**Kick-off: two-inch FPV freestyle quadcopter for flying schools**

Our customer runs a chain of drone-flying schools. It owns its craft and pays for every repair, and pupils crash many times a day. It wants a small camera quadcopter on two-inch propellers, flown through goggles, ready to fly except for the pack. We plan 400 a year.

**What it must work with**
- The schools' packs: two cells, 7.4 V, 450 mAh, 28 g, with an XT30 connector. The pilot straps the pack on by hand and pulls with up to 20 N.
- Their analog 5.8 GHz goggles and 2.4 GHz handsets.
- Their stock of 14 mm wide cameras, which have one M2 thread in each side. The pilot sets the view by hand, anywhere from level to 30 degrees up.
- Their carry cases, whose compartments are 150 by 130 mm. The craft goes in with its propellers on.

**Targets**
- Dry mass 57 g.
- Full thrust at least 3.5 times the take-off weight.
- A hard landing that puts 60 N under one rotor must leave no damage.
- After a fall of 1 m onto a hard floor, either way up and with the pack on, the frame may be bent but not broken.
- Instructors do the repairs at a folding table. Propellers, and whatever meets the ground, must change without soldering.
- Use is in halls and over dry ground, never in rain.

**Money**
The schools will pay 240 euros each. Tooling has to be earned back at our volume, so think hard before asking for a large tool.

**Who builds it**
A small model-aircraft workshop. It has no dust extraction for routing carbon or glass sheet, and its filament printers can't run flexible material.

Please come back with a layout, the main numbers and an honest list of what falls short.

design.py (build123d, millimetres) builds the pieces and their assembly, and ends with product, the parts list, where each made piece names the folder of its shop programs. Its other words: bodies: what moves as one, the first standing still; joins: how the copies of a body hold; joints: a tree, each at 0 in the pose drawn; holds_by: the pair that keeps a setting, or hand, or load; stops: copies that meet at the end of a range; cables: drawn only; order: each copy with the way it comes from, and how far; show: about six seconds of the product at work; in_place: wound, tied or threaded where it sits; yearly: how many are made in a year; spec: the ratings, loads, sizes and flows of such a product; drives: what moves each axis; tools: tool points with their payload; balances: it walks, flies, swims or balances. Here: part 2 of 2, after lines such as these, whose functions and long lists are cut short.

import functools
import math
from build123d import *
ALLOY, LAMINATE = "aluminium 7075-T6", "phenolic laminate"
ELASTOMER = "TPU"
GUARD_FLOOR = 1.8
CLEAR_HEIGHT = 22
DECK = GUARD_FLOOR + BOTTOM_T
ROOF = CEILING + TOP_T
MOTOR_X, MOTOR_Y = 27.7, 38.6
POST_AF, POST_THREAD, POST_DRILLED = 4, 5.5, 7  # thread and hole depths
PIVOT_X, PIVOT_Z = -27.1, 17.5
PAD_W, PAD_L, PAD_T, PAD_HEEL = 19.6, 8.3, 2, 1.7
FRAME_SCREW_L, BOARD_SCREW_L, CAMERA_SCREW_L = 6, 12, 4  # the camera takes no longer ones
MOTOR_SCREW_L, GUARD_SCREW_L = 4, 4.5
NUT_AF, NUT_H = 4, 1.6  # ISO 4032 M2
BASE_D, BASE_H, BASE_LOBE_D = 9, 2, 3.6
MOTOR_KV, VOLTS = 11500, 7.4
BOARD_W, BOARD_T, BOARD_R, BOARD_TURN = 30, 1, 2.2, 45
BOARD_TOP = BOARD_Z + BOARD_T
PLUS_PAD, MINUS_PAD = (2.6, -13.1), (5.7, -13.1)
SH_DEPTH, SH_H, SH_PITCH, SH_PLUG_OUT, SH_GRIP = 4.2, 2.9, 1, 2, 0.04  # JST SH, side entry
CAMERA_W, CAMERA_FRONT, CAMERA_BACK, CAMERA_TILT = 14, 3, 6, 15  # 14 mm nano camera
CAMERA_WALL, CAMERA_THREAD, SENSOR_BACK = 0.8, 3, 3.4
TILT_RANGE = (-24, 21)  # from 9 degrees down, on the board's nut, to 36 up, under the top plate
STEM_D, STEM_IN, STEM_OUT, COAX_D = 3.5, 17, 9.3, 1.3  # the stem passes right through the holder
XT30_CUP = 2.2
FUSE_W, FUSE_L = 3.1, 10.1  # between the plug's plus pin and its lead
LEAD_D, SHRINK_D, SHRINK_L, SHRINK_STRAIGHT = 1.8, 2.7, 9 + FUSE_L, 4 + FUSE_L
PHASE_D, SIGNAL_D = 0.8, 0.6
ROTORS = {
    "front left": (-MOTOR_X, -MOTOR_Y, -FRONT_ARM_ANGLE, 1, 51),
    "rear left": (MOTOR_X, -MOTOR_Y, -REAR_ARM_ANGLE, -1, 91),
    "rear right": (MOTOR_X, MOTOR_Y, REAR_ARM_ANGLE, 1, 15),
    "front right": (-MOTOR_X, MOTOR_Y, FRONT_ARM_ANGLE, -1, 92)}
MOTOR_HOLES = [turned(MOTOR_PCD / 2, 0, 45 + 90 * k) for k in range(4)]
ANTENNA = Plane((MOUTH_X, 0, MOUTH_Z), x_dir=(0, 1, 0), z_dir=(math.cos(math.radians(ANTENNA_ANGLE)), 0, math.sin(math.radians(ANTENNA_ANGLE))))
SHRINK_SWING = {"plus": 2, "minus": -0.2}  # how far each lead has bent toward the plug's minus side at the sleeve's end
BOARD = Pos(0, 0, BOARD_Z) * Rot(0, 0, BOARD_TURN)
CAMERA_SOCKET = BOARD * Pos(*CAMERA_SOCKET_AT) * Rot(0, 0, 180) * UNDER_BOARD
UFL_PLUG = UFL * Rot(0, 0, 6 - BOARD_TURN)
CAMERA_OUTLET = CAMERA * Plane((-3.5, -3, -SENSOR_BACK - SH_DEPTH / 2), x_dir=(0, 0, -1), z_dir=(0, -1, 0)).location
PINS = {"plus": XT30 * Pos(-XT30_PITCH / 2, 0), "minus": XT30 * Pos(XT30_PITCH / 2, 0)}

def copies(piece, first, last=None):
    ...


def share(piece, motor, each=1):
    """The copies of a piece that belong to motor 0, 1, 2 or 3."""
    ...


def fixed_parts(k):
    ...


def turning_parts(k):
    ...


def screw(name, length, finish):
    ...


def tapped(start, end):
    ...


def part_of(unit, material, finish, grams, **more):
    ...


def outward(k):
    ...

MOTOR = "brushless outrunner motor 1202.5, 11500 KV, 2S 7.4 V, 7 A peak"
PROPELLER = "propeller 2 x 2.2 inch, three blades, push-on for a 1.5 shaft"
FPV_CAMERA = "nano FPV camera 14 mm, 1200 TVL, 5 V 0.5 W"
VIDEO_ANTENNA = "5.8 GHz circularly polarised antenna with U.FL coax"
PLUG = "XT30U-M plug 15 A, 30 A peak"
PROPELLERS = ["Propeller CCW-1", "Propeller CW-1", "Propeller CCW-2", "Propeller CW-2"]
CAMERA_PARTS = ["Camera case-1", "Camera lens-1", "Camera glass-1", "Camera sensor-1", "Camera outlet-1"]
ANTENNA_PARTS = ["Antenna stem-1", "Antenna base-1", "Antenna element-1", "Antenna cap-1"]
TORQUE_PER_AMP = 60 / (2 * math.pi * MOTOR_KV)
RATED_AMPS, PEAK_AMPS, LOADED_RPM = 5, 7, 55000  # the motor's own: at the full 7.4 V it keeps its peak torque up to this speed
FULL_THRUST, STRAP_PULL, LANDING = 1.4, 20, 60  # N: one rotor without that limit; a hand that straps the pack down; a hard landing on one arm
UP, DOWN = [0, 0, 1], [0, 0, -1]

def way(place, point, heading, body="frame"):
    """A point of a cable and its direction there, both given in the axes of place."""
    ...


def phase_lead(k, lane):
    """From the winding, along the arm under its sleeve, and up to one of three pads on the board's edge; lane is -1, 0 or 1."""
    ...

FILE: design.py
def battery_lead(pole, pad, finish, points):
    swing = SHRINK_SWING[pole]
    ends = [-XT30_CUP - FUSE_L] + ([-XT30_CUP] if pole == "minus" else [])  # the plus lead ends at the fuse
    return {"d": LEAD_D, "finish": finish, "through": [
        way(BOARD, (*pad, BOARD_T), UP), *(way(Location(), *point) for point in points),
        way(PINS[pole], (swing, 0, -SHRINK_L), (-swing, 0, SHRINK_L - SHRINK_STRAIGHT)), *(way(PINS[pole], (0, 0, z), UP) for z in ends)]}


def camera_wire(lane, finish):
    mouth = (SH_DEPTH / 2 + SH_PLUG_OUT - 0.7, lane * SH_PITCH, SH_H / 2)
    return {"d": SIGNAL_D, "finish": finish, "through": [
        way(CAMERA_SOCKET, mouth, (1, 0, 0)),
        way(CAMERA_SOCKET, (SH_DEPTH / 2 + 4.2, lane * SH_PITCH, -1.6), DOWN),
        way(Location(), (-14.3 - 0.7 * lane, -10.2 + 0.5 * lane, 14.8), (0.5, 0, 1)),
        way(Location(), (-12.2 - 0.8 * lane, -7.6, 18.6), (0, 1, 0.35)),  # the loop is the slack for the tilt
        way(CAMERA_OUTLET, (SH_DEPTH / 2 + SH_PLUG_OUT - 0.7, -lane * SH_PITCH, SH_H / 2), (-1, 0, 0), "camera")]}


PLATE_COLOUR, PROP_LOOK, TPU_LOOK, ANODISED = "#2b2b2e", "#f0401a plastic", "#141416 plastic", "#1a1a1c anodised"

product = {
    "name": "2-inch FPV freestyle quadcopter",
    "yearly": 400,
    "pieces": {
        "Bottom plate": {"folder": "bottom_plate", "material": ALLOY, "finish": f"{PLATE_COLOUR} anodised"},
        "Top plate": {"folder": "top_plate", "material": ALLOY, "finish": f"{PLATE_COLOUR} anodised"},
        "Side plate": {"folder": "side_plate", "material": LAMINATE, "finish": f"{PLATE_COLOUR} plastic"},
        "Standoff": {"folder": "standoff", "material": "aluminium 6061-T6", "finish": ANODISED,
                     "threads": [tapped((0, 0, 0), (0, 0, POST_THREAD)), tapped((0, 0, CLEAR_HEIGHT), (0, 0, CLEAR_HEIGHT - POST_THREAD))]},
        "Battery pad": {"folder": "battery_pad", "material": "rubber CR", "finish": "black rubber"},
        "Camera insert": {"folder": "camera_insert", "material": "silicone", "finish": "#b5101c rubber"},
        "Motor guard": {"folder": "motor_guard", "material": ELASTOMER, "finish": TPU_LOOK},
        "Antenna holder": {"folder": "antenna_holder", "material": ELASTOMER, "finish": TPU_LOOK},
        "Flight board": {"folder": "flight_board", "material": "FR4", "finish": "black plastic"},
        "Control aerial": {"folder": "control_aerial", "material": "copper", "finish": "copper"},  # enamelled wire, tinned at its foot
        "Propeller CCW": part_of(f"{PROPELLER}, anticlockwise", "PC", PROP_LOOK, 0.9),
        "Propeller CW": part_of(f"{PROPELLER}, clockwise", "PC", PROP_LOOK, 0.9),
        "Motor base": part_of(MOTOR, "aluminium", ANODISED, 0.55, threads=[tapped((x, y, 0), (x, y, BASE_H)) for x, y in MOTOR_HOLES]),
        "Stator core": part_of(MOTOR, "steel", "#5f7a2a paint", 0.95),
        "Stator winding": part_of(MOTOR, "copper", "copper", 0.65),
        "Bearing outer ring": part_of(MOTOR, "steel", "steel", 0.09),
        "Bearing inner ring": part_of(MOTOR, "steel", "steel", 0.03),
        "Bell": part_of(MOTOR, "aluminium", "#e8401a paint", 0.45),
        "Flux ring": part_of(MOTOR, "steel", "blackened steel", 0.75),
        "Magnet": part_of(MOTOR, "neodymium", "nickel", 0.03),
        "Motor shaft": part_of(MOTOR, "steel", "steel", 0.2),
        "Shaft shim": part_of(MOTOR, "brass", "brass", 0.006),
        "Shaft clip": part_of(MOTOR, "steel", "blackened steel", 0.012),
        "Camera case": part_of(FPV_CAMERA, "ABS", "black plastic", 0.9,
                               threads=[tapped((s * CAMERA_W / 2, 0, 0), (s * (CAMERA_W / 2 - CAMERA_THREAD), 0, 0)) for s in (-1, 1)]),
        "Camera lens": part_of(FPV_CAMERA, "ABS", "#1c1c1e plastic", 0.6),
        "Camera glass": part_of(FPV_CAMERA, "glass", "clear", 0.1),
        "Camera sensor": part_of(FPV_CAMERA, "FR4", "black plastic", 0.4),
        "Camera outlet": part_of(FPV_CAMERA, "PA6", "white plastic", 0.07),
        "Antenna stem": part_of(VIDEO_ANTENNA, "PVC", "black plastic", 0.6),
        "Antenna base": part_of(VIDEO_ANTENNA, "PC", "#9c0f18 plastic", 0.5),
        "Antenna cap": part_of(VIDEO_ANTENNA, "PC", "#9c0f18 plastic", 0.7),
        "Antenna element": part_of(VIDEO_ANTENNA, "brass", "brass", 0.8),
        "XT30 housing": part_of(PLUG, "PA6", "#f5c800 plastic", 0.4),
        "XT30 pin": part_of(PLUG, "brass", "gold", 0.3),
        "Fuse": part_of("surface-mount ceramic fuse 20 A, 10.1 x 3.1 x 3.1 mm", "brass", "nickel", 0.3),  # brass end caps on a ceramic body
        "Plus sleeve": part_of("heat-shrink tube 6 mm, 3:1, red", "rubber", "#d81828 rubber", 0.1),
        "Minus sleeve": part_of("heat-shrink tube 3 mm, black", "rubber", "black rubber", 0.06),
        "Arm sleeve": part_of("heat-shrink tube 12 mm, 3:1, black", "rubber", "black rubber", 0.15),
        "Grommet": part_of("M2 damping grommet for flight boards", "rubber", "black rubber", 0.08),
        "USB socket": part_of("JST SM04B-SRSS-TB socket, for the USB lead", "PA6", "#d9cdb0 plastic", 0.08),
        "Camera socket": part_of("JST SM03B-SRSS-TB socket", "PA6", "#d9cdb0 plastic", 0.07),
        "Camera plug": part_of("JST SHR-03V-S plug", "PA6", "white plastic", 0.04),
        "Antenna socket": part_of("U.FL-R-SMT socket 50 ohm", "brass", "gold", 0.02),
        "Antenna plug": part_of("U.FL plug with locking slide, 50 ohm", "brass", "nickel", 0.06),
        "Frame screw": screw("stainless button head socket screw with thread lock", FRAME_SCREW_L, "stainless steel"),
        "Motor screw": screw("button head socket screw with thread lock", MOTOR_SCREW_L, "blackened steel"),
        "Guard screw": screw("button head socket screw with thread lock", GUARD_SCREW_L, "blackened steel"),
        "Board screw": screw("button head socket screw", BOARD_SCREW_L, "blackened steel"),
        "Camera screw": screw("button head socket screw with nylon locking patch", CAMERA_SCREW_L, "blackened steel"),
        "Board nut": part_of("nylon nut M2, self-locking", "PA6", "black plastic", 0.02, threads=[tapped((0, 0, 0), (0, 0, NUT_H))]),
    },
    "bodies": {
        "frame": ["Bottom plate-1"],
        **{f"{name} rotor": turning_parts(k) + [PROPELLERS[k]] for k, name in enumerate(ROTORS)},
        "camera": CAMERA_PARTS + ["Camera plug-2"] + copies("Camera screw", 1, 2),
    },
    "joins": [
        *[[PROPELLERS[k], f"Motor shaft-{k + 1}", "press"] for k in range(4)],
        *[[pad, "Top plate-1", "glue"] for pad in copies("Battery pad", 1, 2)],  # self-adhesive
        *[[f"Camera insert-{k}", f"Side plate-{k}", "press"] for k in (1, 2)],
        *[["Antenna holder-1", post, "press"] for post in copies("Standoff", 3, 4)],
        ["Antenna stem-1", "Antenna holder-1", "press"],
        *[[part, "Flight board-1", "solder"] for part in ("USB socket-1", "Camera socket-1", "Antenna socket-1", "Control aerial-1")],
        ["Antenna plug-1", "Antenna socket-1", "press"],  # its sprung rim snaps over a bead, and the slide locks it
        ["Camera plug-1", "Camera socket-1", "press"],  # held by its contacts and two bumps
        ["Camera plug-2", "Camera outlet-1", "press"],  # likewise
        ["Fuse-1", "XT30 pin-1", "solder"],
        ["Plus sleeve-1", "XT30 pin-1", "press"],  # shrunk on with hot air
        ["Minus sleeve-1", "XT30 pin-2", "press"],  # likewise
    ],
    "joints": [
        *[{"name": name, "type": "hinge", "on": "frame", "moves": f"{name} rotor", "at": [x, y, DECK], "axis": [0, 0, hand]}
          for name, (x, y, _, hand, _) in ROTORS.items()],
        {"name": "camera tilt", "type": "hinge", "on": "frame", "moves": "camera", "at": [PIVOT_X, 0, PIVOT_Z], "axis": [0, 1, 0],
         "range": list(TILT_RANGE), "holds_by": ["Camera insert-1", "Camera case-1"]},
    ],
    "stops": [{"joint": "camera tilt", "at": TILT_RANGE[0], "between": ["Camera case-1", "Board nut-3"]},
              {"joint": "camera tilt", "at": TILT_RANGE[1], "between": ["Camera lens-1", "Top plate-1"]}],
    "drives": [{"joint": name, "by": [f"Stator core-{k + 1}", f"Bell-{k + 1}"], "rated": round(RATED_AMPS * TORQUE_PER_AMP, 4),
                "peak": round(PEAK_AMPS * TORQUE_PER_AMP, 4), "speed": LOADED_RPM * 6, "brake": False} for k, name in enumerate(ROTORS)],
    "tools": [{"on": "Top plate-1", "at": [0, 0, ROOF + PAD_T], "payload_kg": 0.028}],  # the pilot's 2S 450 mAh pack, whose strap goes round the plate's waist
    "balances": True,
    # Rails. VBAT: 2S pack, 7.4 V (8.7 full), through the XT30, a 20 A fuse on its plus pin and two 20 AWG leads: 2 to 3 A in a hover, under 28 A for seconds at the output limit.
    #   5 V, 1 A: step-down converter on the board, for the video transmitter, the camera and the next rail.
    #   3.3 V, 0.3 A: regulator from 5 V, for processor, gyro, overlay chip, receiver and the four speed controllers' logic.
    # Each motor: its own bridge of six 12 A N-channel transistors, whose gates a three-phase driver with bootstrap and dead time switches from VBAT;
    #   three 28 AWG leads; no encoder or brake, the bridge senses back EMF.
    # Camera: 5 V, ground and video in three 30 AWG wires, plugged at both ends. Video antenna: coax from the U.FL socket. Receiver: wire aerial.
    # the board measures volts and amps, limits the output and warns the pilot,
    # a disarm command or the loss of the radio link cuts the bridges, and the XT30 is the hard cut. The propellers' wash cools motors and board.
    "cables": [
        *[phase_lead(k, lane) for k in range(4) for lane in (-1, 0, 1)],
        battery_lead("plus", PLUS_PAD, "#d81828 rubber", [((15.8, -6.8, 17.3), (1, 0.15, 0.7)), ((29.2, -1, 23.7), (0.45, 0.7, 1))]),
        battery_lead("minus", MINUS_PAD, "black rubber", [((16.9, -3.7, 16.6), (0.7, 0.7, 1)), ((31.5, 1.2, 23.6), (1, 0.85, 1))]),
        *[camera_wire(lane, finish) for lane, finish in ((-1, "#e8d010 rubber"), (0, "#c01050 rubber"), (1, "black rubber"))],
        {"d": COAX_D, "finish": "black rubber", "through": [
            way(UFL_PLUG, (4.3, 0, 2), (1, 0, 0)), way(Location(), (17, -3.2, BOARD_TOP + 2.2), (1, 0.05, 0)),
            way(ANTENNA.location, (0, 0, -STEM_IN), UP)]},
    ],
    "order": [
        {"put": ["Bottom plate-1"]},
        {"put": copies("Arm sleeve", 1, 4), "in_place": "threaded"},  # slid over the arm ends, and shrunk once the motor leads lie in them
        *[{"put": share("Motor guard", k), "from": outward(k), "travel": 22} for k in range(4)],
        *[{"put": fixed_parts(k) + turning_parts(k), "from": UP, "travel": 10} for k in range(4)],
        {"put": copies("Motor screw", 1, 8), "from": DOWN, "travel": 10},
        {"put": copies("Guard screw", 1, 8), "from": DOWN, "travel": 10},
        {"put": copies("Board screw", 1, 4), "from": DOWN, "travel": 15},
        {"put": copies("Board nut", 5, 8), "from": UP, "travel": 12},
        {"group": "board", "steps": [
            {"put": ["Flight board-1"]},
            {"put": ["USB socket-1", "Camera socket-1"], "from": DOWN, "travel": 10},
            {"put": ["Antenna socket-1", "Control aerial-1"], "from": UP, "travel": 10},
            {"put": copies("Grommet", 1, 4), "from": DOWN, "travel": 10}]},
        {"put": ["@board"], "from": UP, "travel": 20},
        {"put": copies("Board nut", 1, 4), "from": UP, "travel": 10},
        {"group": "tail", "steps": [  # the collars clock the standoffs before these are screwed down
            {"put": ["Antenna holder-1"]},
            {"put": copies("Standoff", 3, 4), "from": DOWN, "travel": 15}]},
        {"put": ["@tail"], "from": UP, "travel": 10},
        {"put": copies("Standoff", 1, 2), "from": UP, "travel": 10},
        {"put": copies("Frame screw", 1, 4), "from": DOWN, "travel": 10},
        {"put": ANTENNA_PARTS, "from": list(ANTENNA.z_dir), "travel": 22},
        {"put": ["Antenna plug-1"], "from": UP, "travel": 10},
        {"group": "power lead", "steps": [
            {"put": ["XT30 housing-1", "XT30 pin-1", "XT30 pin-2"]},
            {"put": ["Fuse-1"], "from": way(PINS["plus"], (0, 0, 0), DOWN)[2], "travel": 10},
            {"put": ["Plus sleeve-1"], "in_place": "threaded"},
            {"put": ["Minus sleeve-1"], "in_place": "threaded"}]},
        {"put": ["@power lead"], "from": UP, "travel": 20},  # it hangs on its two leads, which are soldered through the board
        {"put": ["Camera plug-1"], "from": way(CAMERA_SOCKET, (0, 0, 0), (1, 0, 0))[2], "travel": 6},
        {"group": "camera", "steps": [
            {"put": CAMERA_PARTS},
            {"put": ["Camera plug-2"], "from": way(CAMERA_OUTLET, (0, 0, 0), (1, 0, 0))[2], "travel": 8},
            *[{"put": [f"{piece}-{k}"], "from": [0, side, 0], "travel": 10}
              for piece in ("Camera insert", "Side plate", "Camera screw") for k, side in ((1, -1), (2, 1))]]},
        {"put": ["@camera"], "from": UP, "travel": 30},
        {"put": ["Top plate-1"], "from": UP, "travel": 10},
        {"put": copies("Frame screw", 5, 8), "from": UP, "travel": 10},
        {"put": copies("Battery pad", 1, 2), "from": UP, "travel": 10},
        {"put": PROPELLERS, "from": UP, "travel": 20},
    ],
    "show": [
        {"move": {"camera tilt": -CAMERA_TILT}, "seconds": 0.6},
        {"move": {"camera tilt": TILT_RANGE[1] - 6}, "seconds": 0.9},
        {"move": {name: 360 for name in ROTORS}, "seconds": 1, "steady": True},
        {"move": {name: 1800 for name in ROTORS}, "seconds": 2, "steady": True},
        {"move": {name: 3240 if rotor[3] > 0 else 2520 for name, rotor in ROTORS.items()}, "seconds": 1.5, "steady": True},
    ],
    "spec": {"grams": 57,
             "volts": VOLTS,
             "loads": [*[{"on": f"Motor base-{k}", "newtons": FULL_THRUST, "way": UP} for k in (1, 2, 3, 4)],
                       {"on": "Bottom plate-1", "newtons": LANDING, "way": UP, "at": [MOTOR_X, MOTOR_Y, GUARD_FLOOR]},
                       {"on": "Top plate-1", "newtons": STRAP_PULL, "way": DOWN, "at": [0, 0, ROOF]}]},
}
